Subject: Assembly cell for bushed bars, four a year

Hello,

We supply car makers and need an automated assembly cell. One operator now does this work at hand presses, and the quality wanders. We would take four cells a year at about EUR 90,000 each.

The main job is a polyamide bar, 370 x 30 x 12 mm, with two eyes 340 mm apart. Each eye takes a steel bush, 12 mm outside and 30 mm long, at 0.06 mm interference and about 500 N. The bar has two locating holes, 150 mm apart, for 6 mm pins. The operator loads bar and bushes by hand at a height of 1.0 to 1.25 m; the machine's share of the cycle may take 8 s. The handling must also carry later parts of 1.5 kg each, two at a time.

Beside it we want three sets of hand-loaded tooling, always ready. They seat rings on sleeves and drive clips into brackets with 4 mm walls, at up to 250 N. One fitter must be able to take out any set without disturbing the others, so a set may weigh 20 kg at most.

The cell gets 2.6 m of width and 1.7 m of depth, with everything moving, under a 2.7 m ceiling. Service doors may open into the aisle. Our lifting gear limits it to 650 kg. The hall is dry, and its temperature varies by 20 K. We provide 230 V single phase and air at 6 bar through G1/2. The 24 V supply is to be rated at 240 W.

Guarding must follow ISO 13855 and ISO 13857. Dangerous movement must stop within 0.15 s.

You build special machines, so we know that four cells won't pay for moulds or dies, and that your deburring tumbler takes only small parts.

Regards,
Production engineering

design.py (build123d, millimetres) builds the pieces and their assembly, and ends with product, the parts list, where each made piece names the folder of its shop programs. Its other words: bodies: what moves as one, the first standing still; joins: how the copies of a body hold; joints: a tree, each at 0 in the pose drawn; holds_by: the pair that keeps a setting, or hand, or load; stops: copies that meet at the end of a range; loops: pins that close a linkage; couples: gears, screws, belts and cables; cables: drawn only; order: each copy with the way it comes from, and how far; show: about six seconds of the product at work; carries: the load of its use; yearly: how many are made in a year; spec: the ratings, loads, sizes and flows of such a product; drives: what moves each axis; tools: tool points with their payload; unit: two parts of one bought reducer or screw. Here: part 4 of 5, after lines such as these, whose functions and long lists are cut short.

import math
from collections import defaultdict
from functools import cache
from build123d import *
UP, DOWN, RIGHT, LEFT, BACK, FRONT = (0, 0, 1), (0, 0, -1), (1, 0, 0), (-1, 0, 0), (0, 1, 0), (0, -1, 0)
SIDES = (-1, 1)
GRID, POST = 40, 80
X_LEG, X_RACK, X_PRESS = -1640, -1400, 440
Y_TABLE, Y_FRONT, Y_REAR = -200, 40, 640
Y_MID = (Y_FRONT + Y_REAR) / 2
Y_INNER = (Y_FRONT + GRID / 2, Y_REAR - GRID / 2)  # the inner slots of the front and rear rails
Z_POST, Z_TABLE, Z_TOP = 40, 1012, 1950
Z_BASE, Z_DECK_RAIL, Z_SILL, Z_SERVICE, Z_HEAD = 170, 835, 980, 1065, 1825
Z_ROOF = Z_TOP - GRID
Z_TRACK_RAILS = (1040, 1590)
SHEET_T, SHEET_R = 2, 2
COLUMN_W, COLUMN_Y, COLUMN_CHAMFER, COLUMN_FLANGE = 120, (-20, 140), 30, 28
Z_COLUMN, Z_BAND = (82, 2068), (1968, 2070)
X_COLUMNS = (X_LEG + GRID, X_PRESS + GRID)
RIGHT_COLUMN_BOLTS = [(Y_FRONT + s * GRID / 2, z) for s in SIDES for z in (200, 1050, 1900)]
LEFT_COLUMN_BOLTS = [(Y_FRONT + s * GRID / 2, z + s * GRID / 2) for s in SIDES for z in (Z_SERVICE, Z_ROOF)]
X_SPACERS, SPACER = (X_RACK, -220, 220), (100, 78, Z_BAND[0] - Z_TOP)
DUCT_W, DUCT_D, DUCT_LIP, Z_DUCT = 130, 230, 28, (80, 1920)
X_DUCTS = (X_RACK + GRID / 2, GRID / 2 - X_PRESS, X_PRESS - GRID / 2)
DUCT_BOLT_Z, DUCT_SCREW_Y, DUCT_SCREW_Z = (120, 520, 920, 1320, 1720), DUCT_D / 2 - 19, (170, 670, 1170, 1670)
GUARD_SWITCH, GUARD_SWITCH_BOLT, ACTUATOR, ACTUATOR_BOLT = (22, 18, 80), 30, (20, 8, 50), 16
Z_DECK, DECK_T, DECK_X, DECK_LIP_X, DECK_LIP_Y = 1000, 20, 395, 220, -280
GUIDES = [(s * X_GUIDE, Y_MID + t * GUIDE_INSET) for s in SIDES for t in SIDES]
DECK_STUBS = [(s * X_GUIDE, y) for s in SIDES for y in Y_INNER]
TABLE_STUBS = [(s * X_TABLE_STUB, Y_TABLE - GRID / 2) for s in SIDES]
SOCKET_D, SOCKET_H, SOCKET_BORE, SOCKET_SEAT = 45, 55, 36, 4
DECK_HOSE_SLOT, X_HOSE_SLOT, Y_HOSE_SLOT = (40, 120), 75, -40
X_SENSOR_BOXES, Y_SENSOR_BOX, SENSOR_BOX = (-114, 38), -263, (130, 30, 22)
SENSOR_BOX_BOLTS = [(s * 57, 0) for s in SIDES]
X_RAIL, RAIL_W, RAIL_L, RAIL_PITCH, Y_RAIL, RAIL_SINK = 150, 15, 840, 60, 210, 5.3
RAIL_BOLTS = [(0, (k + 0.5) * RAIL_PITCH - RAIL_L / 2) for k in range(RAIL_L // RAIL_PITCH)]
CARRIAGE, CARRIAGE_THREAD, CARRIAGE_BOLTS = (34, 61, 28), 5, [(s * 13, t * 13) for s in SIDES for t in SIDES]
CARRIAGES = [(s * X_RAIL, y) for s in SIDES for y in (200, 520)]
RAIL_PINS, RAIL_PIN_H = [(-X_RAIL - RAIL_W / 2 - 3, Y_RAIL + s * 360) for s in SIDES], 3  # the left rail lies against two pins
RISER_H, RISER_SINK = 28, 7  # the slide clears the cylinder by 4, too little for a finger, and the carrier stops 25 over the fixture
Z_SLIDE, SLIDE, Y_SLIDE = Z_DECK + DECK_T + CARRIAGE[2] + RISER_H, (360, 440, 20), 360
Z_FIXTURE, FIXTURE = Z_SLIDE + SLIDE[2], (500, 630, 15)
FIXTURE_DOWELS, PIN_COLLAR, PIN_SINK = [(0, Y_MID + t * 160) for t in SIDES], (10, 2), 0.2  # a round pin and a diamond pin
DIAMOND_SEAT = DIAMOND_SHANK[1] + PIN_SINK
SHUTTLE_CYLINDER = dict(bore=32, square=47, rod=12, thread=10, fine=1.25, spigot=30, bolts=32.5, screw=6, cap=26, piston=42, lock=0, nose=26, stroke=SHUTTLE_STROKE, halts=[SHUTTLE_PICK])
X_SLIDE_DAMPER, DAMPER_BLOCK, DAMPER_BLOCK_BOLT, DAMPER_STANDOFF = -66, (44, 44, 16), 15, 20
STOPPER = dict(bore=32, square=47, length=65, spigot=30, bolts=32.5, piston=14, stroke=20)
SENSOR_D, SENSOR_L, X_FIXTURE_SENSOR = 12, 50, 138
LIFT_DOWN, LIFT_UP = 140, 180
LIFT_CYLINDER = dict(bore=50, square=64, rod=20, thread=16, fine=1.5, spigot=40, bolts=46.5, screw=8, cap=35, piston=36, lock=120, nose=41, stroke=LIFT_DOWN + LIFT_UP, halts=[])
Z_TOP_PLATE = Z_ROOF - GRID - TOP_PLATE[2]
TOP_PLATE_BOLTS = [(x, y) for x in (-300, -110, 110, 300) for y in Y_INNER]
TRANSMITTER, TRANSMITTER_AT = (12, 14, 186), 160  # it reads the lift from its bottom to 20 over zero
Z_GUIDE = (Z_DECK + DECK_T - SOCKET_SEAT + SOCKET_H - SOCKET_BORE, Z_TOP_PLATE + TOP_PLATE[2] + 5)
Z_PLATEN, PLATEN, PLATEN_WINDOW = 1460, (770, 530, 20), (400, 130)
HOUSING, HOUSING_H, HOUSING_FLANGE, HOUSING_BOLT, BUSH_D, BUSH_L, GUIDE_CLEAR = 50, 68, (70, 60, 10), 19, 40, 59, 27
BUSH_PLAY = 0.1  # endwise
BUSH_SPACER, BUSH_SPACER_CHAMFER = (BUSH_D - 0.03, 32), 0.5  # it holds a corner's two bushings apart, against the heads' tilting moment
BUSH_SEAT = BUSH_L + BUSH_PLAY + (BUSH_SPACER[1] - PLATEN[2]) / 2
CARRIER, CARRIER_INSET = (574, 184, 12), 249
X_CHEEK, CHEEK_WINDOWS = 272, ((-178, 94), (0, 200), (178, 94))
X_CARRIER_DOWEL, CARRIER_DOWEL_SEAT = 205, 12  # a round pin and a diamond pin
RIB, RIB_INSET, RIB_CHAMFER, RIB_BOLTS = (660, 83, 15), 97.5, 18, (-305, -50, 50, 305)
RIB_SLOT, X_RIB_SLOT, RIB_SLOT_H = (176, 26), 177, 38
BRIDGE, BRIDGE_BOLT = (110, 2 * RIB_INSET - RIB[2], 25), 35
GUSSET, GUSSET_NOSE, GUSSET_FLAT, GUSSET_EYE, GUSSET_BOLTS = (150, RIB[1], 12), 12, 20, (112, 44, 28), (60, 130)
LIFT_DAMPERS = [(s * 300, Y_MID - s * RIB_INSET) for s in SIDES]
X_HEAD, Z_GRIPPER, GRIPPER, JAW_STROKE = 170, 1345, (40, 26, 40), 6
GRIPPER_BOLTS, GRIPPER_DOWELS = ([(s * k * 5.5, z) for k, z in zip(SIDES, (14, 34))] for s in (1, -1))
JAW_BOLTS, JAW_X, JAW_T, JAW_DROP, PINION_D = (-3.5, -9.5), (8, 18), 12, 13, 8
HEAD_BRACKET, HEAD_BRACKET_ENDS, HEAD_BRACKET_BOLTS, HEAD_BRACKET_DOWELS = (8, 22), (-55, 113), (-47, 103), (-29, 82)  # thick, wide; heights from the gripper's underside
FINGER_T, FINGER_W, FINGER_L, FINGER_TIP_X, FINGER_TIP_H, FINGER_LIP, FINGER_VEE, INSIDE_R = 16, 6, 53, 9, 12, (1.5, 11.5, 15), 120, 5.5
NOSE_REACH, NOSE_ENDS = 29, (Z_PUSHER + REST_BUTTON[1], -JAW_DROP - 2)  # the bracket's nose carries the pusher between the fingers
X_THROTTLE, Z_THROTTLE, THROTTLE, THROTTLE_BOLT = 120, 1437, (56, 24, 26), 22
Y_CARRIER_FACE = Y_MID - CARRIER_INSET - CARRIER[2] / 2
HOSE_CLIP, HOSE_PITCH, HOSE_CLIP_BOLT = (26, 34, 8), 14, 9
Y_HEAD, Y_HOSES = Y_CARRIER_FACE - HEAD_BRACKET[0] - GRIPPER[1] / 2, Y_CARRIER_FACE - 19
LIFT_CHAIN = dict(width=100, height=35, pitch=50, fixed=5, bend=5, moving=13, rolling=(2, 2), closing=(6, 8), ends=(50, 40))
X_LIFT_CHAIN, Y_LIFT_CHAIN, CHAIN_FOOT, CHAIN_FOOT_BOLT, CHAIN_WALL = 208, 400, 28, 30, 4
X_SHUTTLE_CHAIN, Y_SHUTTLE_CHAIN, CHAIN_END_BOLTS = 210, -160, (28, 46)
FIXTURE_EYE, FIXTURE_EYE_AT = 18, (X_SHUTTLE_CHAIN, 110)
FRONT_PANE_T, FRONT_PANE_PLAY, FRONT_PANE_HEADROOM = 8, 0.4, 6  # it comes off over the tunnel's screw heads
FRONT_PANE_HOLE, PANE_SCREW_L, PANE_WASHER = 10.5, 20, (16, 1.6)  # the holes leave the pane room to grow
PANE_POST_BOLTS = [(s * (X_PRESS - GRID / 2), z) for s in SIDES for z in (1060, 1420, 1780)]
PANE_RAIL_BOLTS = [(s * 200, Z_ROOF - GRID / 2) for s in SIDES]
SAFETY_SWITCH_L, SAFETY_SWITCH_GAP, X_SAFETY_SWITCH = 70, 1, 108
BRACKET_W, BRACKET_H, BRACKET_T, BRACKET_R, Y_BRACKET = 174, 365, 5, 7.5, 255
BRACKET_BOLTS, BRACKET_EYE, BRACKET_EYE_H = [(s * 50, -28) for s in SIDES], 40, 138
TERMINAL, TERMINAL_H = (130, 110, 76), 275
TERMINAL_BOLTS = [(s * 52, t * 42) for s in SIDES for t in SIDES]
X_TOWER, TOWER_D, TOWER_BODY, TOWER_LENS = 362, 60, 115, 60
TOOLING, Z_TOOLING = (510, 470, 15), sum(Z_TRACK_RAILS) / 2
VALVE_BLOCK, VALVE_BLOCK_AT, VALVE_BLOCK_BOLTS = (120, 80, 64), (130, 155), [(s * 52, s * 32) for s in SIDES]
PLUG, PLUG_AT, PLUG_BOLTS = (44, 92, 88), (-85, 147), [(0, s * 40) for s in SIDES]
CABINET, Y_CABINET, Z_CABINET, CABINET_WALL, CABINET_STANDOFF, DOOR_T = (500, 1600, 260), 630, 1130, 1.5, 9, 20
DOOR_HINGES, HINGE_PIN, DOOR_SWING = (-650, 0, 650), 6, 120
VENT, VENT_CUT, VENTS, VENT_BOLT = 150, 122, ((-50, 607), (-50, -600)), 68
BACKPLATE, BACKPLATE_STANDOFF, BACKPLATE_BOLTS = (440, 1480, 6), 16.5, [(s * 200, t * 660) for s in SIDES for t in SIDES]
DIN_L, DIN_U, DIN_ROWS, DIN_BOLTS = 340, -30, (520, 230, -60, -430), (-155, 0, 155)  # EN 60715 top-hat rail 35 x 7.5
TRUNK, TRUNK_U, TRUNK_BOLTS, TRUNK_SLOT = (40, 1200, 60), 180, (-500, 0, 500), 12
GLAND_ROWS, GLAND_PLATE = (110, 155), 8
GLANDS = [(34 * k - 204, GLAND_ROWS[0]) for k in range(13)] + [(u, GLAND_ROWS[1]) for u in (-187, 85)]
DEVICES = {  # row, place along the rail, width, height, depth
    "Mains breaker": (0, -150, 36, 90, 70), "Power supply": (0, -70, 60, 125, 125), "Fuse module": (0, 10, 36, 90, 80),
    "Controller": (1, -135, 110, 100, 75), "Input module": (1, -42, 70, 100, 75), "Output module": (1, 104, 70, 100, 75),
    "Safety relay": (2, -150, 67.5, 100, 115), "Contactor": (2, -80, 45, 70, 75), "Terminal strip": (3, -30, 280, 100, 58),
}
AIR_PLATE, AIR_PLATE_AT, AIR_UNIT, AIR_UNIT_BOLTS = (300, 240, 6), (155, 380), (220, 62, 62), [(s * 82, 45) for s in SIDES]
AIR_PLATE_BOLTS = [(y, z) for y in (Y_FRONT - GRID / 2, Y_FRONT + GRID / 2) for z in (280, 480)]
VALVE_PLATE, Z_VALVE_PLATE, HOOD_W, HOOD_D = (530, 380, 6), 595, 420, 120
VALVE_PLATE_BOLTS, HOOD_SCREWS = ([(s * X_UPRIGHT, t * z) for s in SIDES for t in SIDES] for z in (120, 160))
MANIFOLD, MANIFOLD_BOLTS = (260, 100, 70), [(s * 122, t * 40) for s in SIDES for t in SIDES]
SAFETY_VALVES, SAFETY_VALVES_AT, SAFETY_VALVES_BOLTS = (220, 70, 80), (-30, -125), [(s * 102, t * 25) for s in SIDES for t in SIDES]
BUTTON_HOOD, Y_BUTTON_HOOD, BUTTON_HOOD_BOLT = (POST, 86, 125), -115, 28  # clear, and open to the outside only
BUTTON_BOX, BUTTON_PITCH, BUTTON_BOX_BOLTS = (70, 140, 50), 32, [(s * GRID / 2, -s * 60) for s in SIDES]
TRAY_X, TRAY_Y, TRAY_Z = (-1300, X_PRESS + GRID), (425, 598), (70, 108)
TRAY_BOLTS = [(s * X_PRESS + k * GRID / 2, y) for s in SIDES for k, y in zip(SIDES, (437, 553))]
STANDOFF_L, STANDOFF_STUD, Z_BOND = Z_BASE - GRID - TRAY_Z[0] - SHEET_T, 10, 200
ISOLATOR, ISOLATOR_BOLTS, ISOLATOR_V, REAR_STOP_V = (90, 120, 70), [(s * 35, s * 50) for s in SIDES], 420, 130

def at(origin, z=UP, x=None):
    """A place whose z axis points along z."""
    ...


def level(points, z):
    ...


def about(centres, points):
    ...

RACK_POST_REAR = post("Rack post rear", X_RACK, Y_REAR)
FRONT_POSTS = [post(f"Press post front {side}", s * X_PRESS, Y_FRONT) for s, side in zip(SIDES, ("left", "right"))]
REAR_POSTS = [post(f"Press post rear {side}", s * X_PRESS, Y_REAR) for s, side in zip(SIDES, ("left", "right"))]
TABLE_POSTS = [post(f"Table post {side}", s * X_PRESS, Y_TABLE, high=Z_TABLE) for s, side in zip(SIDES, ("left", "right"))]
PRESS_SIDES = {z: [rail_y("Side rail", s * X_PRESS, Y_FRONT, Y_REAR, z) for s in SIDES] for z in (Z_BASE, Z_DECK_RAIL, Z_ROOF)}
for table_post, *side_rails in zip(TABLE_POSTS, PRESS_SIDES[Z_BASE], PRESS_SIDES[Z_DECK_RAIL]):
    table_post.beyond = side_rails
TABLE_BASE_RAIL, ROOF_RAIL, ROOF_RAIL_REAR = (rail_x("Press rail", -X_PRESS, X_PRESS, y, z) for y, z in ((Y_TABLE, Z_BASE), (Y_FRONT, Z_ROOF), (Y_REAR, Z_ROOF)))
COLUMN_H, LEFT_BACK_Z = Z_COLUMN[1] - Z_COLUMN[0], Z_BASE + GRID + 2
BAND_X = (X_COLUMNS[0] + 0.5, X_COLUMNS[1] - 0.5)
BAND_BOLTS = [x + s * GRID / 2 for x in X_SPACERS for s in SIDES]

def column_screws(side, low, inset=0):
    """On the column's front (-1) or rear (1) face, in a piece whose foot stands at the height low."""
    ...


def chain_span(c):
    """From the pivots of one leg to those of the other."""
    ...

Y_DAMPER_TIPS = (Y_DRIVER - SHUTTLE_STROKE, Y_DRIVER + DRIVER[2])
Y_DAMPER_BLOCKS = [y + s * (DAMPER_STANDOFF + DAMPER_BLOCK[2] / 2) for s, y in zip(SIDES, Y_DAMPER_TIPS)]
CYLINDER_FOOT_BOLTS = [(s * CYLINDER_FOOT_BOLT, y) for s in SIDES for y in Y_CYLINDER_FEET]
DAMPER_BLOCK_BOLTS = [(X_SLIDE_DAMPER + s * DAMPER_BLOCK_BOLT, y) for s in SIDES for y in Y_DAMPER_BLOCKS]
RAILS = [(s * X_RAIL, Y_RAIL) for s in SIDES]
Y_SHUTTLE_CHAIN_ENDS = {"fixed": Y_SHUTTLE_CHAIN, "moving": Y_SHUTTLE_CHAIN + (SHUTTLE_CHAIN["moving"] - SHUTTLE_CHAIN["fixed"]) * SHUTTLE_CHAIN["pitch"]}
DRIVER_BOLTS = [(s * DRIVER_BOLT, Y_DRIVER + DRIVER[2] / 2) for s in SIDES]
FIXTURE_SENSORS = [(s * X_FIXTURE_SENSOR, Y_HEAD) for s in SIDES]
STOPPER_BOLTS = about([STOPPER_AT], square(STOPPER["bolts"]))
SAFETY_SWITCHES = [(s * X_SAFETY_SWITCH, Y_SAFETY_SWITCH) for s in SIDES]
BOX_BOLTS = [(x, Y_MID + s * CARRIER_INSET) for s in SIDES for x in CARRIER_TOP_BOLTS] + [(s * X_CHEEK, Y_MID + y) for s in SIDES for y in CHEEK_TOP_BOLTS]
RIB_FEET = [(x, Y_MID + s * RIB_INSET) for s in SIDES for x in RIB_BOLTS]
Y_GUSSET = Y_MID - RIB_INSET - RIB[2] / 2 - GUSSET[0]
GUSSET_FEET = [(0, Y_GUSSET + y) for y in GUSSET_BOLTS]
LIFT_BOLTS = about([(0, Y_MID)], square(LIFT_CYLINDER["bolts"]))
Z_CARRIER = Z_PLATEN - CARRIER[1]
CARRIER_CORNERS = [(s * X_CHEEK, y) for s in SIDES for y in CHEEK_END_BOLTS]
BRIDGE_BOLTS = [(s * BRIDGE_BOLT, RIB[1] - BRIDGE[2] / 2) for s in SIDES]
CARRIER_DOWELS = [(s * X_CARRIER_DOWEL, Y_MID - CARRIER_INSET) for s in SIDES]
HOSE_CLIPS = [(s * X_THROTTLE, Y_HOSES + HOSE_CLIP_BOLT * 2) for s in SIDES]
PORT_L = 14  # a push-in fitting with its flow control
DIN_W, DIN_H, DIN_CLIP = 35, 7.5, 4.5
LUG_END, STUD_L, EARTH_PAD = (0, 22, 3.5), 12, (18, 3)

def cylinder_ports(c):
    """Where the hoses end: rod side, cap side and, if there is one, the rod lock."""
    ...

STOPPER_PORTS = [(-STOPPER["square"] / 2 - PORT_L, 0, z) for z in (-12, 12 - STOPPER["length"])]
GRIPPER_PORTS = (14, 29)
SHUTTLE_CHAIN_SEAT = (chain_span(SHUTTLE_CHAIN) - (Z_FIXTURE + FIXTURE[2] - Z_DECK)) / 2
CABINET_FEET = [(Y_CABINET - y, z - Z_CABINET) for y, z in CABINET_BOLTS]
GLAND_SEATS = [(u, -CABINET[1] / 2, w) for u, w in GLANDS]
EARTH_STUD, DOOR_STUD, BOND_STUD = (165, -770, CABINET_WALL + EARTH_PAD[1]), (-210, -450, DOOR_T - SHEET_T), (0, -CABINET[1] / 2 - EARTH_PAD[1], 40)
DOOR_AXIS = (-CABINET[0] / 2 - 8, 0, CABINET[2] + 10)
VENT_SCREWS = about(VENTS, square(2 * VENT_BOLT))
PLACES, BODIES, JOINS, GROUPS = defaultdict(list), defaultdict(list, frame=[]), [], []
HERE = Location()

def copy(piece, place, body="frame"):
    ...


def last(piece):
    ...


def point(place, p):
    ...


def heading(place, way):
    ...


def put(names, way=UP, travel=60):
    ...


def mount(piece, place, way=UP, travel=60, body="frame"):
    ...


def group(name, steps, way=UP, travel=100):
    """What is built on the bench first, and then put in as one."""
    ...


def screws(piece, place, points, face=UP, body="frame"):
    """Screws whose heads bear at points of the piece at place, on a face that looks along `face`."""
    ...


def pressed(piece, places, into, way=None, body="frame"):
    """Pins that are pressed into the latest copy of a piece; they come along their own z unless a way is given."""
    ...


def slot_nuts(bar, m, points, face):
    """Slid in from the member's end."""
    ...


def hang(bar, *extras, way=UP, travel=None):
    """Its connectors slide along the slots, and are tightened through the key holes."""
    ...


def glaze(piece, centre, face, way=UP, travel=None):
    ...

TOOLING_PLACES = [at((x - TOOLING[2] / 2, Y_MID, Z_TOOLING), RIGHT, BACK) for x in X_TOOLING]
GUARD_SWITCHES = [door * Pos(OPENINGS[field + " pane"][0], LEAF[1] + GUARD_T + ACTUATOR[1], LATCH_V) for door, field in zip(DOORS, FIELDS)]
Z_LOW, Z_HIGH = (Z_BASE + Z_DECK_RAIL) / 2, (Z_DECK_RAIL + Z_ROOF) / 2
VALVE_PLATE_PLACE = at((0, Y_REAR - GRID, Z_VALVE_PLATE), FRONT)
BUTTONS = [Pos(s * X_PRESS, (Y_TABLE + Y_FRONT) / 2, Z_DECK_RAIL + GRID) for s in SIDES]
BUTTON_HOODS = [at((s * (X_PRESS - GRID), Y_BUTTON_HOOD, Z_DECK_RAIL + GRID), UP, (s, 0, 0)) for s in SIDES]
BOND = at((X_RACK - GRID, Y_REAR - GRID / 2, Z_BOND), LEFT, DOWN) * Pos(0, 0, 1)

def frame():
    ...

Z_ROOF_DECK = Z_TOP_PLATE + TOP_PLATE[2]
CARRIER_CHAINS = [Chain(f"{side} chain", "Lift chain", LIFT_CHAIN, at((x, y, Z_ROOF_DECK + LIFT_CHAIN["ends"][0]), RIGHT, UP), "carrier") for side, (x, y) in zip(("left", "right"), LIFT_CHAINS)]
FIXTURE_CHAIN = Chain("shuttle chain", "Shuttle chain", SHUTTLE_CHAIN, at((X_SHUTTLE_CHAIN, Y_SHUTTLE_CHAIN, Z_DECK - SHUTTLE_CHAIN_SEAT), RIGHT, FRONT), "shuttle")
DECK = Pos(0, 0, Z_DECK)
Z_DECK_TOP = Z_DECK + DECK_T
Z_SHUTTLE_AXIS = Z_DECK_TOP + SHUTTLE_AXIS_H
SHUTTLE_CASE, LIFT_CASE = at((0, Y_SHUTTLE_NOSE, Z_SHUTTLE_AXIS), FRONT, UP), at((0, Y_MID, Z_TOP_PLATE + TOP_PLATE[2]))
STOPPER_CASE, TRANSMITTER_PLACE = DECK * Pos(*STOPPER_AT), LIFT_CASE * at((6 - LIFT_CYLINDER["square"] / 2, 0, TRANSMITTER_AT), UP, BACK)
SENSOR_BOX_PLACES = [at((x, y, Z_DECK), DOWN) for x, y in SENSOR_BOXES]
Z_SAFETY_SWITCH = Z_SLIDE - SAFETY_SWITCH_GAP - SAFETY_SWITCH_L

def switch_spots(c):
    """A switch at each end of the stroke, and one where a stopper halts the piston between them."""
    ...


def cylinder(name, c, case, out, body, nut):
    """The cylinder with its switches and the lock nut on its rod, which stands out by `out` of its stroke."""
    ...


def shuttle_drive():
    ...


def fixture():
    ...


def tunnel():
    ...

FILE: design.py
def deck():
    steps = mount("Deck", DECK) + pressed("Dowel 6x20", [Pos(x, y, Z_DECK + RAIL_PIN_H) for x, y in RAIL_PINS], "Deck")
    steps += put([copy("Stopper cylinder", STOPPER_CASE), copy("Stopper pin", STOPPER_CASE, "stopper")], DOWN) + screws("Cap screw M6x25", DECK, level(STOPPER_BOLTS, DECK_T - 7))
    for x, y in RAILS:
        rail = Pos(x, y, Z_DECK_TOP)
        steps += mount("Guide rail", rail) + screws("Cap screw M4x20", rail, level(RAIL_BOLTS, RAIL_W - RAIL_SINK))
    steps += put([copy("Carriage", Pos(x, y, Z_DECK_TOP), "shuttle") for x, y in CARRIAGES], BACK, 520)
    steps += shuttle_drive() + screws("Cap screw M6x30", DECK, level(CYLINDER_FOOT_BOLTS, 0), DOWN)
    for s, tip, y in zip(SIDES, Y_DAMPER_TIPS, Y_DAMPER_BLOCKS):
        damper = at((X_SLIDE_DAMPER, tip, Z_SHUTTLE_AXIS), (0, s, 0))
        bench = mount("Damper block", at((X_SLIDE_DAMPER, y + DAMPER_BLOCK[2] / 2, Z_DECK_TOP), FRONT)) + mount("Shuttle damper", damper, (0, s, 0))
        steps += group("damper", bench + mount("Thin nut M14x1.5", damper * Pos(0, 0, DAMPER_STANDOFF + DAMPER_BLOCK[2]), (0, s, 0)))
    steps += screws("Cap screw M6x30", DECK, level(DAMPER_BLOCK_BOLTS, 0), DOWN)
    for x, y in SAFETY_SWITCHES:
        steps += mount("Safety switch", Pos(x, y, Z_SAFETY_SWITCH)) + mount("Thin nut M12x1", Pos(x, y, Z_DECK_TOP), UP, SAFETY_SWITCH_L)
    slide = Pos(0, 0, Z_SLIDE)
    steps += put([copy("Riser", Pos(x, y, Z_SLIDE - RISER_H), "shuttle") for x, y in CARRIAGES]) + mount("Slide plate", slide, body="shuttle")
    steps += screws("Cap screw M4x45", slide, level(about(CARRIAGES, CARRIAGE_BOLTS), SLIDE[2] - RISER_SINK), UP, "shuttle")
    steps += screws("Cap screw M6x25", slide, level(DRIVER_BOLTS, SLIDE[2] - 7), UP, "shuttle")
    for piece, (x, y) in zip(("Fixture dowel", "Diamond pin"), FIXTURE_DOWELS):
        steps += pressed(piece, [Pos(x, y, Z_FIXTURE - 12 - PIN_SINK)], "Slide plate", body="shuttle")
    steps += fixture() + FIXTURE_CHAIN.bracket(False) + FIXTURE_CHAIN.bracket(True) + tunnel() + FIXTURE_CHAIN.laid()
    steps += put([copy("Column socket", Pos(x, y, Z_DECK_TOP - SOCKET_SEAT)) for x, y in GUIDES]) + put([copy("Guide column", Pos(x, y, Z_GUIDE[0])) for x, y in GUIDES])
    steps += screws("Cap screw M10x55", DECK, level(GUIDES, 0), DOWN)
    for box in SENSOR_BOX_PLACES:
        steps += mount("Sensor box", box, DOWN) + screws("Cap screw M5x35", box, level(SENSOR_BOX_BOLTS, SENSOR_BOX[2]))
    steps = group("deck", steps, UP, 1100)
    return steps + screws("Cap screw M8x30", DECK, level(DECK_STUBS, DECK_T - 9)) + screws("Cap screw M8x60", DECK, level(TABLE_STUBS, DECK_T - 9))


HEADS = {"left": -X_HEAD, "right": X_HEAD}


def head(side, x):
    case = Pos(x, Y_HEAD, Z_GRIPPER)
    jaws = {f"{side} jaw": case, f"{side} counter jaw": case * Rot(0, 0, 180)}
    steps = put([copy("Gripper", case, "carrier"), copy("Pinion", case, f"{side} pinion")] + [copy("Jaw", place, body) for body, place in jaws.items()])
    for body, place in jaws.items():
        steps += mount("Finger", place * at((0, FINGER_T / 2, 0), FRONT), heading(place, RIGHT), 20, body)
        steps += screws("Cap screw M3x12", place, [(JAW_X[1] + FINGER_W, 0, z) for z in JAW_BOLTS], RIGHT, body)
    (t, width), y_back = HEAD_BRACKET, Y_CARRIER_FACE - Y_HEAD
    bench = mount("Head bracket", at((x + width / 2, Y_CARRIER_FACE, Z_GRIPPER), LEFT, FRONT), body="carrier")
    bench += pressed("Dowel 4x12", [case * at((u, y_back - 1, z), FRONT) for u, z in GRIPPER_DOWELS], "Head bracket", body="carrier")
    bench += pressed("Rest button", [case * at((0, 0, NOSE_ENDS[0]), DOWN)], "Head bracket", body="carrier")
    steps += group("head bracket", bench, BACK) + screws("Cap screw M4x16", case, [(u, y_back, z) for u, z in GRIPPER_BOLTS], BACK, "carrier")
    steps = group("head", steps, FRONT) + screws("Button screw M5x16", case, [(0, y_back - t, z) for z in HEAD_BRACKET_BOLTS], FRONT, "carrier")
    throttle = at((math.copysign(X_THROTTLE, x), Y_CARRIER_FACE, Z_THROTTLE), FRONT)
    return steps + mount("Throttle block", throttle, FRONT, body="carrier") + screws("Cap screw M4x35", throttle, [(s * THROTTLE_BOLT, 0, THROTTLE[2]) for s in SIDES], UP, "carrier")


Z_PLATEN_TOP = Z_PLATEN + PLATEN[2]
Z_RIB_TOP = Z_PLATEN_TOP + RIB[1]


def carrier():
    platen, t = Pos(0, 0, Z_PLATEN), CARRIER[2]
    plates = [at((0, Y_MID + s * (CARRIER_INSET - t / 2), Z_CARRIER), (0, s, 0), (-s, 0, 0)) for s in SIDES]
    box = mount("Carrier plate", plates[0], body="carrier")
    for piece, (x, y), seat in zip(("Dowel 6x20", "Small diamond pin"), CARRIER_DOWELS, (CARRIER_DOWEL_SEAT, DIAMOND_SEAT)):
        box += pressed(piece, [Pos(x, y, Z_PLATEN - seat)], "Carrier plate", body="carrier")
    box += pressed("Dowel 4x20", [plates[0] * Pos(x, Z_GRIPPER - Z_CARRIER + y) for x in HEADS.values() for y in HEAD_BRACKET_DOWELS], "Carrier plate", body="carrier")
    box += put([copy("Carrier cheek", at((s * X_CHEEK - t / 2, Y_MID, Z_CARRIER), RIGHT), "carrier") for s in SIDES], BACK) + mount("Carrier plate", plates[1], BACK, body="carrier")
    for plate in plates:
        box += screws("Cap screw M6x16", plate, level(CARRIER_CORNERS, t - 7), UP, "carrier")
    box += [step for side, x in HEADS.items() for step in head(side, x)]
    steps = box + mount("Platen", platen, body="carrier") + screws("Cap screw M6x25", platen, level(BOX_BOLTS, PLATEN[2] - 7), UP, "carrier")
    for x, y in HOSE_CLIPS:
        steps += mount("Hose clip", Pos(x, y, Z_PLATEN_TOP), body="carrier") + screws("Cap screw M4x16", HERE, [(x, y, Z_PLATEN_TOP + HOSE_CLIP[2])], UP, "carrier")
    beam = mount("Bridge", Pos(0, Y_MID, Z_RIB_TOP - BRIDGE[2]), body="carrier")
    for s in SIDES:
        rib = at((0, Y_MID + s * BRIDGE[1] / 2, Z_PLATEN_TOP), (0, s, 0), (-s, 0, 0))
        beam += mount("Rib", rib, (0, s, 0), body="carrier") + screws("Cap screw M8x30", rib, level(BRIDGE_BOLTS, RIB[2]), UP, "carrier")
    seat = Pos(0, Y_MID, Z_RIB_TOP)
    beam += group("coupling", mount("Lift coupling", seat, body="carrier") + mount("Thin nut M16x1.5", seat, DOWN, 40, "carrier"))
    steps += group("beam", beam) + screws("Cap screw M8x35", platen, level(RIB_FEET, 0), DOWN, "carrier")
    steps += mount("Gusset", at((-GUSSET[2] / 2, Y_GUSSET, Z_PLATEN_TOP), RIGHT), UP, 100, "carrier") + screws("Cap screw M6x30", platen, level(GUSSET_FEET, 0), DOWN, "carrier")
    for x, y in GUIDES:
        for piece, z, face in (("Flanged housing", Z_PLATEN - HOUSING_H, UP), ("Bush housing", Z_PLATEN_TOP + HOUSING_H, DOWN)):
            place = at((x, y, z), face)
            bench = mount(piece, place, body="carrier") + mount("Ball bushing", place * Pos(0, 0, HOUSING_H - BUSH_SEAT + BUSH_PLAY / 2), face, 80, "carrier")
            if face == UP:
                bench += mount("Bush spacer", Pos(x, y, Z_PLATEN + (PLATEN[2] - BUSH_SPACER[1]) / 2), body="carrier")
            steps += group("bush", bench, -Vector(face)) + screws("Cap screw M6x80", place, [(s * HOUSING_BOLT, s * HOUSING_BOLT, 0) for s in SIDES], DOWN, "carrier")
    return group("carrier", steps + [step for chain in CARRIER_CHAINS for step in chain.bracket(True)], UP, 800)


TOP = Pos(0, 0, Z_TOP_PLATE)
TERMINAL_PLACE = at((0, Y_BRACKET, Z_ROOF_DECK + TERMINAL_H), FRONT)
TOWER = Pos(X_TOWER, Y_REAR, Z_TOP)


def roof():
    steps = []
    for s, bar in zip(SIDES, FRONT_POSTS):
        steps += slot_nuts(bar, 8, [(x, Y_FRONT - GRID, z) for x, z in PANE_POST_BOLTS if x * s > 0], FRONT)
        steps += glaze("Side pane", (s * (X_PRESS + GRID / 2), Y_MID, Z_HIGH), RIGHT) + hang(PRESS_SIDES[Z_ROOF][s > 0])
    under = lambda bar, y: slot_nuts(bar, 8, [(x, y, Z_ROOF_DECK) for x, at_y in TOP_PLATE_BOLTS if at_y == y], DOWN)
    steps += glaze("Rear pane", (0, Y_REAR + GRID / 2, Z_HIGH), FRONT)
    bench = mount("Top plate", TOP) + hang(ROOF_RAIL, under(ROOF_RAIL, Y_INNER[0]), slot_nuts(ROOF_RAIL, 8, [(x, Y_INNER[0], Z_TOP) for x in BAND_BOLTS[2:]], UP),
                                           slot_nuts(ROOF_RAIL, 8, [(x, Y_FRONT - GRID, z) for x, z in PANE_RAIL_BOLTS], FRONT))
    bench += hang(ROOF_RAIL_REAR, under(ROOF_RAIL_REAR, Y_INNER[1]), slot_nuts(ROOF_RAIL_REAR, 5, [point(TOWER, (0, s * GRID / 2, 0)) for s in SIDES], UP))
    steps += group("roof", bench + screws("Cap screw M8x35", TOP, level(TOP_PLATE_BOLTS, 0), DOWN), UP, 200)
    bench = cylinder("Lift", LIFT_CYLINDER, LIFT_CASE, LIFT_UP, "carrier", "Thin nut M16x1.5") + mount("Position transmitter", TRANSMITTER_PLACE, LEFT, 20)
    JOINS.append([last("Position transmitter"), last("Lift cylinder"), "clamp"])
    steps += group("lift drive", bench, UP, 400) + screws("Cap screw M8x40", TOP, level(LIFT_BOLTS, 0), DOWN)
    for x, y in LIFT_DAMPERS:
        steps += mount("Lift damper", Pos(x, y, Z_RIB_TOP + LIFT_UP), UP, 250) + mount("Thin nut M14x1.5", Pos(x, y, Z_ROOF_DECK))
    bracket = Pos(0, Y_BRACKET, Z_ROOF_DECK)
    bench = mount("Valve bracket", bracket) + mount("Grommet", bracket * at((0, 0, BRACKET_EYE_H), BACK), FRONT, 20)
    steps += group("bracket", bench, UP, 600) + screws("Cap screw M8x20", bracket, level(BRACKET_BOLTS, BRACKET_T))
    steps += put([copy(piece, TERMINAL_PLACE) for piece in ("Valve terminal", "Terminal cover", "Terminal plug", "Silencer")], FRONT)
    steps += screws("Cap screw M5x16", TERMINAL_PLACE, level(TERMINAL_BOLTS, -BRACKET_T), DOWN)
    for chain in CARRIER_CHAINS:
        steps += chain.bracket(False) + chain.laid()
    steps += mount("Tower foot", TOWER) + screws("Cap screw M5x20", TOWER, [(0, s * GRID / 2, 10) for s in SIDES]) + mount("Tower body", TOWER)
    for k, colour in enumerate(("Green", "Amber", "Red")):
        steps += mount(colour + " lens", TOWER * Pos(0, 0, TOWER_BODY + k * TOWER_LENS))
    return steps


AIR_PLATE_PLACE = at((X_RACK - GRID, *AIR_PLATE_AT), LEFT, FRONT)
AIR_UNIT_PLACE = AIR_PLATE_PLACE * Pos(-30, AIR_UNIT_BOLTS[0][1], AIR_PLATE[2])
MANIFOLD_PLACE = VALVE_PLATE_PLACE * Pos(0, 0, VALVE_PLATE[2])
SAFETY_VALVES_PLACE = MANIFOLD_PLACE * Pos(*SAFETY_VALVES_AT)


def button_box(place, reset=False):
    parts = [copy("Button box", place), copy("Stop button", place * Pos(0, BUTTON_PITCH, BUTTON_BOX[2])), copy("Start button", place * Pos(0, -BUTTON_PITCH, BUTTON_BOX[2]))]
    if reset:
        parts.append(copy("Reset button", place * at((BUTTON_BOX[0] / 2, 0, BUTTON_BOX[2] / 2), RIGHT)))
    return put(parts, heading(place, UP)) + screws("Cap screw M5x60", place, level(BUTTON_BOX_BOLTS, BUTTON_BOX[2]))


def services():
    steps = mount("Air plate", AIR_PLATE_PLACE, LEFT, 30) + screws("Button screw M6x16", HERE, [(X_RACK - GRID - AIR_PLATE[2], y, z) for y, z in AIR_PLATE_BOLTS], LEFT)
    steps += mount("Air service unit", AIR_UNIT_PLACE, LEFT) + screws("Cap screw M6x70", AIR_UNIT_PLACE, [(x, 0, AIR_UNIT[2]) for x, _ in AIR_UNIT_BOLTS])
    bench = mount("Valve plate", VALVE_PLATE_PLACE) + mount("Valve manifold", MANIFOLD_PLACE, FRONT) + screws("Cap screw M5x16", MANIFOLD_PLACE, level(MANIFOLD_BOLTS, 10))
    bench += mount("Safety valve block", SAFETY_VALVES_PLACE, FRONT) + screws("Cap screw M5x16", SAFETY_VALVES_PLACE, level(SAFETY_VALVES_BOLTS, 10))
    steps += group("valves", bench, FRONT, 200) + screws("Button screw M6x16", MANIFOLD_PLACE, level(VALVE_PLATE_BOLTS, 0))
    steps += mount("Valve hood", Pos(0, Y_REAR - GRID - VALVE_PLATE[2], Z_VALVE_PLATE - VALVE_PLATE[1] / 2), FRONT, 200)
    steps += screws("Button screw M5x8", MANIFOLD_PLACE, level(HOOD_SCREWS, SHEET_T))
    steps += put([copy("Standoff", Pos(x, y, TRAY_Z[0] + SHEET_T)) for x, y in TRAY_BOLTS], DOWN, 20) + mount("Cable tray", at((TRAY_X[0], 0, 0), RIGHT), RIGHT, 1900)
    steps += screws("Button screw M6x12", HERE, level(TRAY_BOLTS, TRAY_Z[0]), DOWN)
    for s, box, hood in zip(SIDES, BUTTONS, BUTTON_HOODS):
        steps += button_box(box, reset=s > 0) + mount("Button hood", hood, UP, 200) + screws("Button screw M5x12", hood, [(-3, k * BUTTON_HOOD_BOLT, -GRID / 2) for k in SIDES], LEFT)
    pane = at((0, Y_FRONT - GRID, Z_DECK_TOP), FRONT)
    steps += [{"put": [copy("Front pane", pane)], "path": [[0, COLUMN_Y[0] - 5, 0], [0, 0, Z_BAND[1] + 50 - Z_DECK_TOP]]}]  # it is lowered before the top band, and pushed back
    return steps + screws("Pane screw M8x20", pane, [(x, z - Z_DECK_TOP, FRONT_PANE_T + PANE_WASHER[1]) for x, z in PANE_POST_BOLTS + PANE_RAIL_BOLTS])


def cladding():
    steps = []
    for x, bar in zip(X_DUCTS, [RACK_POST_REAR] + REAR_POSTS):
        duct = Pos(x, Y_REAR + GRID + DUCT_D / 2, Z_DUCT[0])
        steps += slot_nuts(bar, 6, [point(duct, (0, -DUCT_D / 2, z)) for z in DUCT_BOLT_Z], BACK) + mount("Duct half", duct, BACK)
        steps += screws("Button screw M6x12", duct, [(0, SHEET_T - DUCT_D / 2, z) for z in DUCT_BOLT_Z], BACK) + mount("Duct half", duct * Rot(0, 0, 180), BACK, 260)
        for s in SIDES:
            steps += screws("Tapping screw 4.2x9.5", duct, [(s * DUCT_W / 2, s * DUCT_SCREW_Y, z) for z in DUCT_SCREW_Z], (s, 0, 0))
    steps += slot_nuts(FRONT_POSTS[1], 8, [(X_COLUMNS[1], y, z) for y, z in RIGHT_COLUMN_BOLTS], RIGHT)
    for bar in FRONT_POSTS + REAR_POSTS + TABLE_POSTS + [RACK_POST_REAR]:
        steps += mount("Post cap", bar.place * Pos(0, 0, bar.length), UP, 30)
        JOINS.append([last("Post cap"), bar.piece + "-1", "press"])
    left, right = at((X_COLUMNS[0], 0, Z_COLUMN[1]), DOWN, LEFT), Pos(X_COLUMNS[1], 0, Z_COLUMN[0])
    for s, column, back, bolts, screw in ((-1, left, "Column back left", LEFT_COLUMN_BOLTS, "Button screw M8x20"), (1, right, "Column back right", RIGHT_COLUMN_BOLTS, "Button screw M8x12")):
        steps += mount(back, column, (s, 0, 0)) + screws(screw, HERE, [(X_COLUMNS[s > 0] + s * SHEET_T, y, z) for y, z in bolts], (s, 0, 0))
        steps += group("column", mount("Column shell", column) + mount("Column cap", column * Pos(0, 0, COLUMN_H if s > 0 else -SHEET_T)), (s, 0, 0), 150)
        JOINS.append([last("Column cap"), last("Column shell"), "weld"])  # TIG, ground flush
        for k in SIDES:
            steps += screws("Tapping screw 4.2x9.5", column, column_screws(k, Z_COLUMN[0]), (0, k, 0))
    steps += put([copy("Band spacer", Pos(x, Y_FRONT, Z_TOP)) for x in X_SPACERS]) + mount("Top band", at((BAND_X[0], 0, Z_BAND[0]), RIGHT), UP, 150)
    heads = [(x, Y_INNER[0], Z_BAND[0] + SHEET_T) for x in BAND_BOLTS]
    return steps + screws("Cap screw M8x35", HERE, heads[:2]) + screws("Cap screw M8x30", HERE, heads[2:])


CABINET_PLACE = at((X_RACK - GRID - CABINET_STANDOFF, Y_CABINET, Z_CABINET), LEFT, FRONT)
W_BACKPLATE = CABINET_WALL + BACKPLATE_STANDOFF + BACKPLATE[2]
W_DEVICES = W_BACKPLATE + DIN_H - DIN_CLIP
DEVICE_PITCH = {"Input module": 73, "Contactor": 48}  # there are two of these, side by side

EARTH_LUGS = [CABINET_PLACE * at(EARTH_STUD, UP, BACK) * Pos(0, 0, 1), CABINET_PLACE * Pos(0, 0, CABINET[2]) * at(DOOR_STUD, DOWN, LEFT) * Pos(0, 0, 1),
              CABINET_PLACE * at(BOND_STUD, FRONT, DOWN) * Pos(0, 0, 1)]


def earthing(lug, body="frame", nut=True):
    way = heading(lug, UP)
    steps = mount("Lock washer", lug * Pos(0, 0, -1), way, 20, body) + mount("Earth lug", lug, way, 20, body)
    return steps + (mount("Thin nut M8", lug * Pos(0, 0, 1), way, 20, body) if nut else screws("Button screw M8x12", lug, [(0, 0, 1)]))

def cabinet():
    case = CABINET_PLACE
    steps = mount("Cabinet", case, LEFT) + screws("Button screw M8x20", case, level(CABINET_FEET, CABINET_WALL))
    steps += put([copy("Cable gland", case * at(seat, FRONT)) for seat in GLAND_SEATS], DOWN, 30) + earthing(EARTH_LUGS[0]) + earthing(EARTH_LUGS[2]) + earthing(BOND, nut=False)
    face = case * Pos(0, 0, W_BACKPLATE)
    bench = mount("Backplate", face * Pos(0, 0, -BACKPLATE[2]))
    bench += put([copy("DIN rail", face * Pos(DIN_U, v, 0)) for v in DIN_ROWS], LEFT) + screws("Button screw M5x8", face, [(DIN_U + u, v, 1) for v in DIN_ROWS for u in DIN_BOLTS])
    bench += mount("Trunking", face * Pos(TRUNK_U, 0, 0), LEFT) + screws("Button screw M5x8", face, [(TRUNK_U, v, 2) for v in TRUNK_BOLTS])
    for name, (row, u, *_) in DEVICES.items():
        for k in range(1 + (name in DEVICE_PITCH)):
            bench += mount(name, case * Pos(u + k * DEVICE_PITCH.get(name, 0), DIN_ROWS[row], W_DEVICES), LEFT)
            JOINS.append([last(name), f"DIN rail-{row + 1}", "clamp"])
    steps += group("backplate", bench, LEFT, 300) + screws("Button screw M8x20", face, level(BACKPLATE_BOLTS, 0))
    wall = lambda v: case * at((-CABINET[0] / 2, v, CABINET[2] / 2), LEFT, UP)
    steps += put([copy("Isolator", wall(ISOLATOR_V)), copy("Isolator knob", wall(ISOLATOR_V) * Pos(0, 0, ISOLATOR[2]))], BACK)
    steps += screws("Cap screw M5x80", wall(ISOLATOR_V), level(ISOLATOR_BOLTS, ISOLATOR[2])) + button_box(wall(REAR_STOP_V))
    door = case * Pos(0, 0, CABINET[2])
    bench = mount("Cabinet door", door, body="cabinet door") + earthing(EARTH_LUGS[1], "cabinet door")
    for piece, vent in zip(("Outlet filter", "Filter fan"), VENTS):
        bench += mount(piece, door * Pos(*vent, DOOR_T), LEFT, 80, "cabinet door")
    steps += group("door", bench + screws("Cap screw M4x10", door, level(VENT_SCREWS, DOOR_T + 3), UP, "cabinet door"), LEFT)
    for v in DOOR_HINGES:
        steps += pressed("Hinge pin", [case * at((DOOR_AXIS[0], v - 30, DOOR_AXIS[2]), BACK)], "Cabinet")
    return steps


# The frame's connector screws, and every screw of the shuttle, the carrier and the tooling plates, are set with thread-locking compound.
# The screws of the fixture guard, the tunnel and the front pane stay dry.
ORDER = frame() + deck() + carrier() + roof() + services() + cladding() + cabinet()


# ---------------------------------------------------------------- cables and hoses

CABLES, Z_LEADS = [], TRAY_Z[0] + 10
GREY, PALE, DARK, RED, BLUE, EARTH = "grey rubber", "#d8d8cc rubber", "black rubber", "#a5201c plastic", "#2a5fb0 plastic", "#9ab520 plastic"


def rounded(d, points, body="frame"):
    """A way through corners, each rounded to 3.5 diameters."""
    points = [Vector(p) for p in points]
    ways = [(b - a).normalized() for a, b in zip(points, points[1:])]
    way = [(points[0], ways[0])]
    for a, corner, b, into, out in zip(points, points[1:], points[2:], ways, ways[1:]):
        reach = min(3.5 * d * math.tan(math.radians(into.get_angle(out)) / 2), (corner - a).length * 0.49, (b - corner).length * 0.49)
        way += [(corner - into * reach, into), (corner + out * reach, out)] if reach > 1 else [(corner, out)]
    return [[body, [round(v, 1) for v in p], [round(v, 3) for v in u]] for p, u in way + [(points[-1], ways[-1])]]


def cable(d, finish, *points, then=()):
    CABLES.append({"d": d, "finish": finish, "through": rounded(d, points) + list(then)})


def cab(u, v, w):
    return point(CABINET_PLACE, (u, v, w))


def terminal(name, side, along=0):
    """A device's upper (1) or lower (-1) terminals, and the level at which wires run from them to the trunking."""
    row, u, _, h, _ = DEVICES[name]
    v = DIN_ROWS[row] + side * h / 2
    return u + along, v, 50 * round((v + side * 55) / 50)


def cabinet_wiring():
    links = [(("Mains breaker", -1), ("Power supply", -1)), (("Power supply", 1), ("Fuse module", 1)), (("Fuse module", -1, -10), ("Controller", 1)),
             (("Fuse module", -1), ("Safety relay", 1)), (("Fuse module", -1, 10), ("Contactor", 1)), (("Safety relay", -1, 12), ("Contactor", -1, -10)),
             (("Contactor", -1, 10), ("Contactor", -1, 48)), (("Contactor", 1, 48), ("Output module", 1)), (("Controller", -1), ("Terminal strip", 1, -60)),
             (("Input module", -1), ("Terminal strip", 1, -20)), (("Input module", -1, 73), ("Terminal strip", 1, 20)), (("Output module", -1), ("Terminal strip", 1, 60)),
             (("Safety relay", -1), ("Terminal strip", 1, 100)), (("Controller", 1, 35), ("Input module", 1)), (("Input module", 1, 20), ("Input module", 1, 73)),
             (("Fuse module", -1, -15), ("Terminal strip", 1, -40)), (("Contactor", 1, 60), ("Terminal strip", 1, 80)), (("Power supply", 1, 18), ("Terminal strip", 1, 0))]
    for k, (a, b) in enumerate(links):
        (ua, va, ga), (ub, vb, gb), w, lane = terminal(*a), terminal(*b), 42 + 4.5 * (k % 5), TRUNK_U + 9 * (k % 3 - 1)
        middle = [(lane, ga), (lane, gb)] if ga != gb else []
        cable(4, DARK if k == 0 else BLUE, *[cab(u, v, w) for u, v in [(ua, va), (ua, ga), *middle, (ub, gb), (ub, vb)]])
    wall, w, side = -CABINET[0] / 2, CABINET[2] / 2, -210
    (us, vs, gs), (ub, vb, gb), (ur, vr, gr) = terminal("Terminal strip", 1, -125), terminal("Mains breaker", 1), terminal("Safety relay", 1, -12)
    cable(4, EARTH, cab(us, vs, 50), cab(us, gs, 50), cab(side + 12, gs, w - 25), cab(side + 12, ISOLATOR_V + 3, w - 25), cab(side - 10, ISOLATOR_V + 3, w - 8), cab(wall, ISOLATOR_V + 3, w - 8))
    cable(6, DARK, cab(wall, ISOLATOR_V + 8, w), cab(side, ISOLATOR_V + 8, w), cab(side, gb + 20, w), cab(ub, gb + 20, 55), cab(ub, vb, 55))
    cable(5, GREY, cab(wall, REAR_STOP_V, w), cab(ur, REAR_STOP_V, w), cab(ur, gr, 70), cab(ur, vr, 70))
    us, vs, gs = terminal("Terminal strip", -1, 134)
    cable(4, EARTH, cab(us, vs, 40), cab(us, EARTH_STUD[1], 40), cab(us, EARTH_STUD[1], EARTH_STUD[2] + 1 + LUG_END[2]), point(EARTH_LUGS[0], LUG_END))
    us, vs, gs = terminal("Terminal strip", 1, -100)
    to_door = lambda u, *points: [["cabinet door", cab(u, gs + 40, 272), DOWN], *rounded(4, [cab(u, gs + 20, 272), *points], "cabinet door")]
    cable(4, EARTH, cab(us, vs, 55), cab(us, gs, 55), cab(side, gs, 130), cab(side, gs + 40, 130), then=[["frame", cab(side, gs + 60, 130), UP]] + to_door(side, point(EARTH_LUGS[1], LUG_END)))
    cable(4, GREY, cab(us + 10, vs, 55), cab(us + 10, gs, 55), cab(side + 20, gs, 130), cab(side + 20, gs + 40, 130),
          then=[["frame", cab(side + 20, gs + 60, 130), UP]] + to_door(side + 20, cab(side + 20, VENTS[1][1], 255), cab(VENTS[1][0] - VENT_CUT / 2, VENTS[1][1], 255)))
    (us, vs, gs), (up, vp, gp) = terminal("Terminal strip", 1, 125), terminal("Power supply", -1, 18)
    cable(4, EARTH, *[cab(u, v, 66) for u, v in ((us, vs), (us, gs), (TRUNK_U, gs), (TRUNK_U, gp), (up, gp), (up, vp))])
    stud, post_end = point(EARTH_LUGS[2], LUG_END), point(BOND, LUG_END)
    cable(5, EARTH, stud, (stud[0], 555, stud[2]), (post_end[0] - 6, 555, Z_BOND), post_end)


def from_cabinet(k, low):
    """From the terminal strip out through gland k, and down to the height low."""
    gland, row = GLANDS[k]
    (u, v, gutter), w = terminal("Terminal strip", -1, gland * 20 / 34 - 5), 50 + (row - GLAND_ROWS[0]) / 3
    x, y, _ = cab(gland, 0, row)
    return [cab(u, v, w), cab(u, gutter, w), cab(gland, -720, row), (x, y, low)]


def along_tray(k):
    """From gland k into its lane in the tray."""
    return [*from_cabinet(k, Z_LEADS), (TRAY_X[0] - 130, TRAY_Y[1] - 38 - 10 * k, Z_LEADS)]


def field_leads():
    x_bay, x_corner, y_corner, under_deck = cab(0, 0, GLAND_ROWS[0])[0], X_PRESS - 60, Y_REAR - 60, 920
    up_duct = lambda k, x, top: [*(way := from_cabinet(k, 55)), (x, way[-1][1], 55), (x, way[-1][1], top)]
    way, plug = up_duct(0, -X_PRESS, 1990), point(TERMINAL_PLACE, (5, TERMINAL[1] / 2 + 52, 35))
    cable(8, DARK, *way, (-X_PRESS, plug[1], 1990), (-130, plug[1], 1990), (-130, plug[1], 2230), (-75, plug[1], 2305), (plug[0], plug[1], 2305), plug)
    way, plug = up_duct(13, -X_PRESS - GRID / 2, 1975), point(TRANSMITTER_PLACE, (0, 5 + TRANSMITTER[0] / 2, TRANSMITTER[2]))
    cable(6, GREY, *way, (way[-1][0], Y_MID, 1975), (-110, Y_MID, 1975), (-110, Y_MID, plug[2] + 30), (*plug[:2], plug[2] + 30), plug)
    port, z = point(SAFETY_VALVES_PLACE, (85, -SAFETY_VALVES[1] / 2, 27)), Z_LEADS + 12
    cable(8, GREY, *from_cabinet(14, z), (TRAY_X[0] - 130, 538, z), (port[0], 538, z), (*port[:2], 240), port)
    way = up_duct(1, GRID - X_PRESS, 1975)
    cable(6, GREY, *way, (X_TOWER, way[-1][1], 1975), (X_TOWER, Y_REAR + 13, 1975))
    port = point(MANIFOLD_PLACE, (100, -MANIFOLD[1] / 2, 27))
    cable(8, GREY, *(way := along_tray(2)), (port[0], *way[-1][1:]), port)
    plug = point(SENSOR_BOX_PLACES[0], (12, 0, SENSOR_BOX[2] + 24))
    cable(8, GREY, *(way := along_tray(3)), (-x_corner + 20, *way[-1][1:]), (-x_corner + 20, y_corner, 240), (-x_corner + 20, y_corner, 900), (plug[0], 0, 900), (*plug[:2], 900), plug)
    a, b = point(SENSOR_BOX_PLACES[0], (36, 0, SENSOR_BOX[2] + 24)), point(SENSOR_BOX_PLACES[1], (-36, 0, SENSOR_BOX[2] + 24))
    cable(6, GREY, a, (*a[:2], under_deck - 10), (*b[:2], under_deck - 10), b)
    x, y, z = point(BUTTONS[1], (-BUTTON_BOX[0] / 2, 0, BUTTON_BOX[2] / 2))
    cable(6, GREY, *(way := along_tray(4)), (x_corner - 20, *way[-1][1:]), (x_corner - 20, y_corner, 240), (x_corner - 20, y_corner, under_deck), (x_corner - 20, 150, under_deck),
          (x_corner + 10, 100, under_deck), (x_corner + 10, 10, under_deck), (x - 50, -20, z + 8), (x - 50, y + 18, z + 8), (x, y + 18, z + 8))
    half = [(x, y + 35, z - 10), (x - 45, y + 35, z - 10), (x - 45, -6, Z_DECK_RAIL)]
    cable(6, GREY, *half, *[(-x, y, z) for x, y, z in half[::-1]])
    for k, (x, y) in zip((6, 5), SAFETY_SWITCHES):
        riser = math.copysign(x_corner + 10, x)
        cable(6, GREY, *(way := along_tray(k)), (riser, *way[-1][1:]), (riser, y_corner, 240), (riser, y_corner, 950), (x, y, 950), (x, y, Z_SAFETY_SWITCH))
    for k, plate in enumerate(TOOLING_PLACES):
        u, v, t = *PLUG_AT, TOOLING[2]
        loop = [point(plate, p) for p in ((u - 20, -200, t + 45), (u - 20, -130, t + 45), (u - 15, -60, t + 108), (u - 5, 40, t + 108), (u, v - 65, t + 65), (u, v - PLUG[1] / 2 + 12, t + 65))]
        cable(9, DARK, *(way := along_tray(7 + k)), (loop[0][0], *way[-1][1:]), (*loop[0][:2], 400), *loop)
    coil = point(AIR_UNIT_PLACE, (-85, AIR_UNIT[1] / 2 + 44, 31))
    cable(6, GREY, *from_cabinet(10, 260), (x_bay, 340, 260), (x_bay, 340, 560), (*coil[:2], 560), coil)
    ends = sorted((x, y, z - GUARD_SWITCH[2] / 2) for switch in GUARD_SWITCHES for x, y, z in (point(switch, (-u, 12, 0)) for u in (6, 16)))
    down = lambda end, z: [end, (*end[:2], Z_TRACK_RAILS[0] + 40), (end[0], 100, Z_TRACK_RAILS[0]), (end[0], 100, z)]  # along the profile, clear of a tooling plate's way out
    cable(6, GREY, *from_cabinet(12, 195), (ends[0][0] + 30, 340, 195), *down(ends[0], 400)[::-1])
    for a, b in zip(ends[1::2], ends[2::2]):  # the guard switches are wired in series
        cable(5, GREY, *down(a, 900), *down(b, 900)[::-1])
    hank = [(-1520 + 66 * math.cos(math.radians(a)), 50 - a / 24, 872 - 140 * math.sin(math.radians(a))) for a in range(180, 721, 45)]
    (u, w), wall, middle = GLANDS[11], -CABINET[0] / 2, CABINET[2] / 2
    to_switch = [cab(wall, ISOLATOR_V - 6, middle), cab(wall + 75, ISOLATOR_V - 6, middle), cab(wall + 75, 200, 200), cab(wall + 75, -730, 200), cab(u - 80, -730, 200), cab(u, -690, w), (*cab(u, 0, w)[:2], 250)]
    cable(10, PALE, *to_switch, (x_bay - 20, 60, 250), (x_bay - 22, 50, 700), *hank, (-1470, 15, 740), (-1545, 15, 690), (-1520, 15, 610), (-1462, 15, 580))


def air_lines():
    inlet, outlet = (point(AIR_UNIT_PLACE, (s * AIR_UNIT[0] / 2, 0, 31)) for s in (1, -1))
    cable(10, PALE, (-1500, 30, 1000), (-1580, 30, 900), (-1585, 22, 500), (-1540, 22, 425), (inlet[0], 22, 425), inlet)
    port = lambda u, side=-1: point(MANIFOLD_PLACE, (u, side * MANIFOLD[1] / 2, 27))
    safe = lambda u, side=-1: point(SAFETY_VALVES_PLACE, (u - SAFETY_VALVES_AT[0], side * SAFETY_VALVES[1] / 2, 27))
    cable(10, BLUE, outlet, (outlet[0], 370, outlet[2]), (outlet[0], 370, Z_LEADS), (TRAY_X[0] - 60, TRAY_Y[0] + 29, Z_LEADS), (safe(-115)[0], TRAY_Y[0] + 29, Z_LEADS), (*safe(-115)[:2], 240), safe(-115))
    cable(10, BLUE, safe(-70, 1), port(-70))
    for k, u in enumerate((-70, -92)):  # working air and pressing air, to the roof terminal's two supply zones
        roof_port, x, y, z = point(TERMINAL_PLACE, (-45 - 12 * k, -TERMINAL[1] / 2, 60 + 9 * k)), 15 * k - 420, 750 - 18 * k, 2005 + 15 * k
        cable(10, BLUE, safe(u), (*safe(u)[:2], 240), (u, 525, 119), (u, y - 50, 119), (u - 130, y, 60), (x, y, 60), (x, y, z), (x, roof_port[1], z), (*roof_port[:2], z), roof_port)
    for k, plate in enumerate(TOOLING_PLACES):
        end, u = point(plate, (VALVE_BLOCK_AT[0] + 44, VALVE_BLOCK_AT[1], TOOLING[2] + 38)), 30 * k - 40
        cable(8, BLUE, safe(u), (*safe(u)[:2], 92 + 9 * k), (end[0], safe(u)[1], 92 + 9 * k), (end[0], safe(u)[1], end[2]), end)
    for k, spot in enumerate(cylinder_ports(SHUTTLE_CYLINDER)):
        x, y, z = point(SHUTTLE_CASE, spot)
        lane, drop = X_HOSE_SLOT + 16 * k - 8, Y_HOSE_SLOT + 25 - 50 * k
        cable(8, BLUE, port(lane, 1), (*port(lane)[:2], 908), (lane, drop, 908), (lane, drop, z), (lane + 22, (y + drop) / 2, z), (lane + 22, y, z), (x, y, z))
    for k, spot in enumerate(STOPPER_PORTS):
        (x, y, z), u = point(STOPPER_CASE, spot), 15 * k - 30
        cable(6, BLUE, port(u, 1), (*port(u)[:2], 810), (u, y, 880), (u, y, z), (x, y, z))
    rod_side, cap_side, lock = (point(LIFT_CASE, spot) for spot in cylinder_ports(LIFT_CYLINDER))
    eye, face = Z_ROOF_DECK + BRACKET_EYE_H, Y_BRACKET - 40
    under, over = (point(TERMINAL_PLACE, (0, s * TERMINAL[1] / 2, 0))[2] for s in SIDES)
    cable(8, RED, (-28, face, over), (-28, face, 2262), (-8, 245, 2320), (0, 245, cap_side[2]), cap_side)
    cable(8, RED, (0, face, under), (0, face, rod_side[2]), rod_side)
    cable(6, RED, (10, face - 20, under), (9, face - 20, eye - 8), (9, 282, eye - 8), (62, 274, eye - 8), (62, 272, lock[2]), (22, 272, lock[2]), then=[["frame", lock, BACK]])
    for k, spot in enumerate(switch_spots(LIFT_CYLINDER)):
        x, y, z = point(LIFT_CASE, (0, spot[1] + 5, spot[2]))
        cable(4, GREY, (-10, face + 12 * k + 10, under), (-10, face + 12 * k + 10, eye + 6 * k), (-10, 275, eye + 6 * k), (-45 - 5 * k, 290, eye + 6 * k), (-45 - 5 * k, 392, eye + 6 * k), (-45 - 5 * k, 392, z), (x, 392, z), (x, y, z))


def head_lines():
    """Each chain's hoses cross in the gusset's eye to the head on the other side."""
    under, y_leg, z_slot = point(TERMINAL_PLACE, (0, -TERMINAL[1] / 2, 0))[2], Y_LIFT_CHAIN + chain_span(LIFT_CHAIN), Z_PLATEN_TOP + RIB_SLOT_H
    y_eye, z_eye, y_ports = Y_GUSSET + GUSSET_EYE[0], Z_PLATEN_TOP + GUSSET_EYE[1], Y_HOSES
    for s, chain in zip(SIDES, CARRIER_CHAINS):
        def lead(d, finish, k, *on_carrier):
            x, x_port, y_port = s * (X_LIFT_CHAIN + 20 * k - 20), s * (25 + 10 * k), Y_BRACKET - 25 - 10 * k
            cable(d, finish, (x_port, y_port, under), (x_port, y_port, 1960 - 10 * k), (x, y_port, 1960 - 10 * k), (x, 330, 1895), (x, Y_LIFT_CHAIN, 1895), (x, Y_LIFT_CHAIN, 1935),
                  then=chain.way(x - s * X_LIFT_CHAIN)[1:-1] + rounded(d, [(x, y_leg, z_slot + 45), (x, y_leg, z_slot), *[(x, *p) if len(p) == 2 else p for p in on_carrier]], "carrier"))
        for k, z in zip((0, 1), GRIPPER_PORTS):
            x, y, top = -s * (X_THROTTLE + HOSE_PITCH * (k - 0.5)), y_eye + 5 * s, z_eye + 9 * k - 4
            lead(6, RED, k, (y, z_slot), (s * 30, y, top), (-s * 30, y, top), (x * 0.75, 110, top - 4), (x, y_ports, 1512), (x, y_ports, Z_THROTTLE + THROTTLE[1] / 2))
            end = (-s * (X_HEAD - GRIPPER[0] / 2 - PORT_L), Y_HEAD, Z_GRIPPER + z)
            reach = 28 - 9 * k
            bow = [((x, y_ports, Z_THROTTLE - THROTTLE[1] / 2), DOWN), ((end[0] + s * reach, Y_HEAD, end[2] + reach), DOWN), (end, (-s, 0, 0))]
            CABLES.append({"d": 6, "finish": RED, "through": [["carrier", *spot] for spot in bow]})
        end = (s * (X_HEAD + GRIPPER[0] / 2 + PORT_L), Y_HEAD, Z_GRIPPER + GRIPPER_PORTS[1])
        lead(4, DARK, 2, (Y_HEAD, z_slot), (Y_HEAD, end[2]), end)


def shuttle_leads():
    # The switches of the cap end and of the halt share a twin M12 plug, on its pins 4 and 2
    for spot, (u, across, along) in zip(switch_spots(SHUTTLE_CYLINDER), ((-36, 0, 25), (-15, 0, -25), (-9, 10, -25))):
        x, y, z = point(SHUTTLE_CASE, (0, spot[1] + 5, spot[2]))
        plug, lane, drop = point(SENSOR_BOX_PLACES[0], (u, 0, SENSOR_BOX[2] + 24)), across - X_HOSE_SLOT, Y_HOSE_SLOT + along
        cable(4, GREY, plug, (*plug[:2], 930), (lane, drop, 930), (lane, drop, z), (lane, y, z), (x, y, z))
    plug, (x, y, z) = point(SENSOR_BOX_PLACES[1], (-12, 0, SENSOR_BOX[2] + 24)), point(STOPPER_CASE, (0, -STOPPER["square"] / 2, -STOPPER["length"] / 2))
    cable(4, GREY, plug, (*plug[:2], 925), (plug[0], y - 100, 925), (x, y - 40, z), (x, y, z))
    z_low, z_high, z_under, tip = Z_DECK - SHUTTLE_CHAIN_SEAT - 3, Z_FIXTURE + FIXTURE[2] + SHUTTLE_CHAIN_SEAT + 2, Z_FIXTURE - 14, Z_FIXTURE + FIXTURE[2] + 10 - SENSOR_L
    for s, (x, y) in zip(SIDES, FIXTURE_SENSORS):
        plug, lane = point(SENSOR_BOX_PLACES[1], (24 + 12 * s, 0, SENSOR_BOX[2] + 24)), X_SHUTTLE_CHAIN + 4 * s
        on_fixture = [(lane, Y_SHUTTLE_CHAIN_ENDS["moving"] + 15, z_high), (lane, FIXTURE_EYE_AT[1], z_high), (lane, FIXTURE_EYE_AT[1], z_under), (x + 25, FIXTURE_EYE_AT[1] - 10, z_under),
                      (x + 25, y + 20, tip - 22), (x, y, tip - 22), (x, y, tip)]
        cable(4, RED, plug, (*plug[:2], 925), (lane, -70, 925), (lane, -70, z_low), (lane, Y_SHUTTLE_CHAIN + 10, z_low), then=FIXTURE_CHAIN.way(4 * s) + rounded(4, on_fixture, "shuttle"))
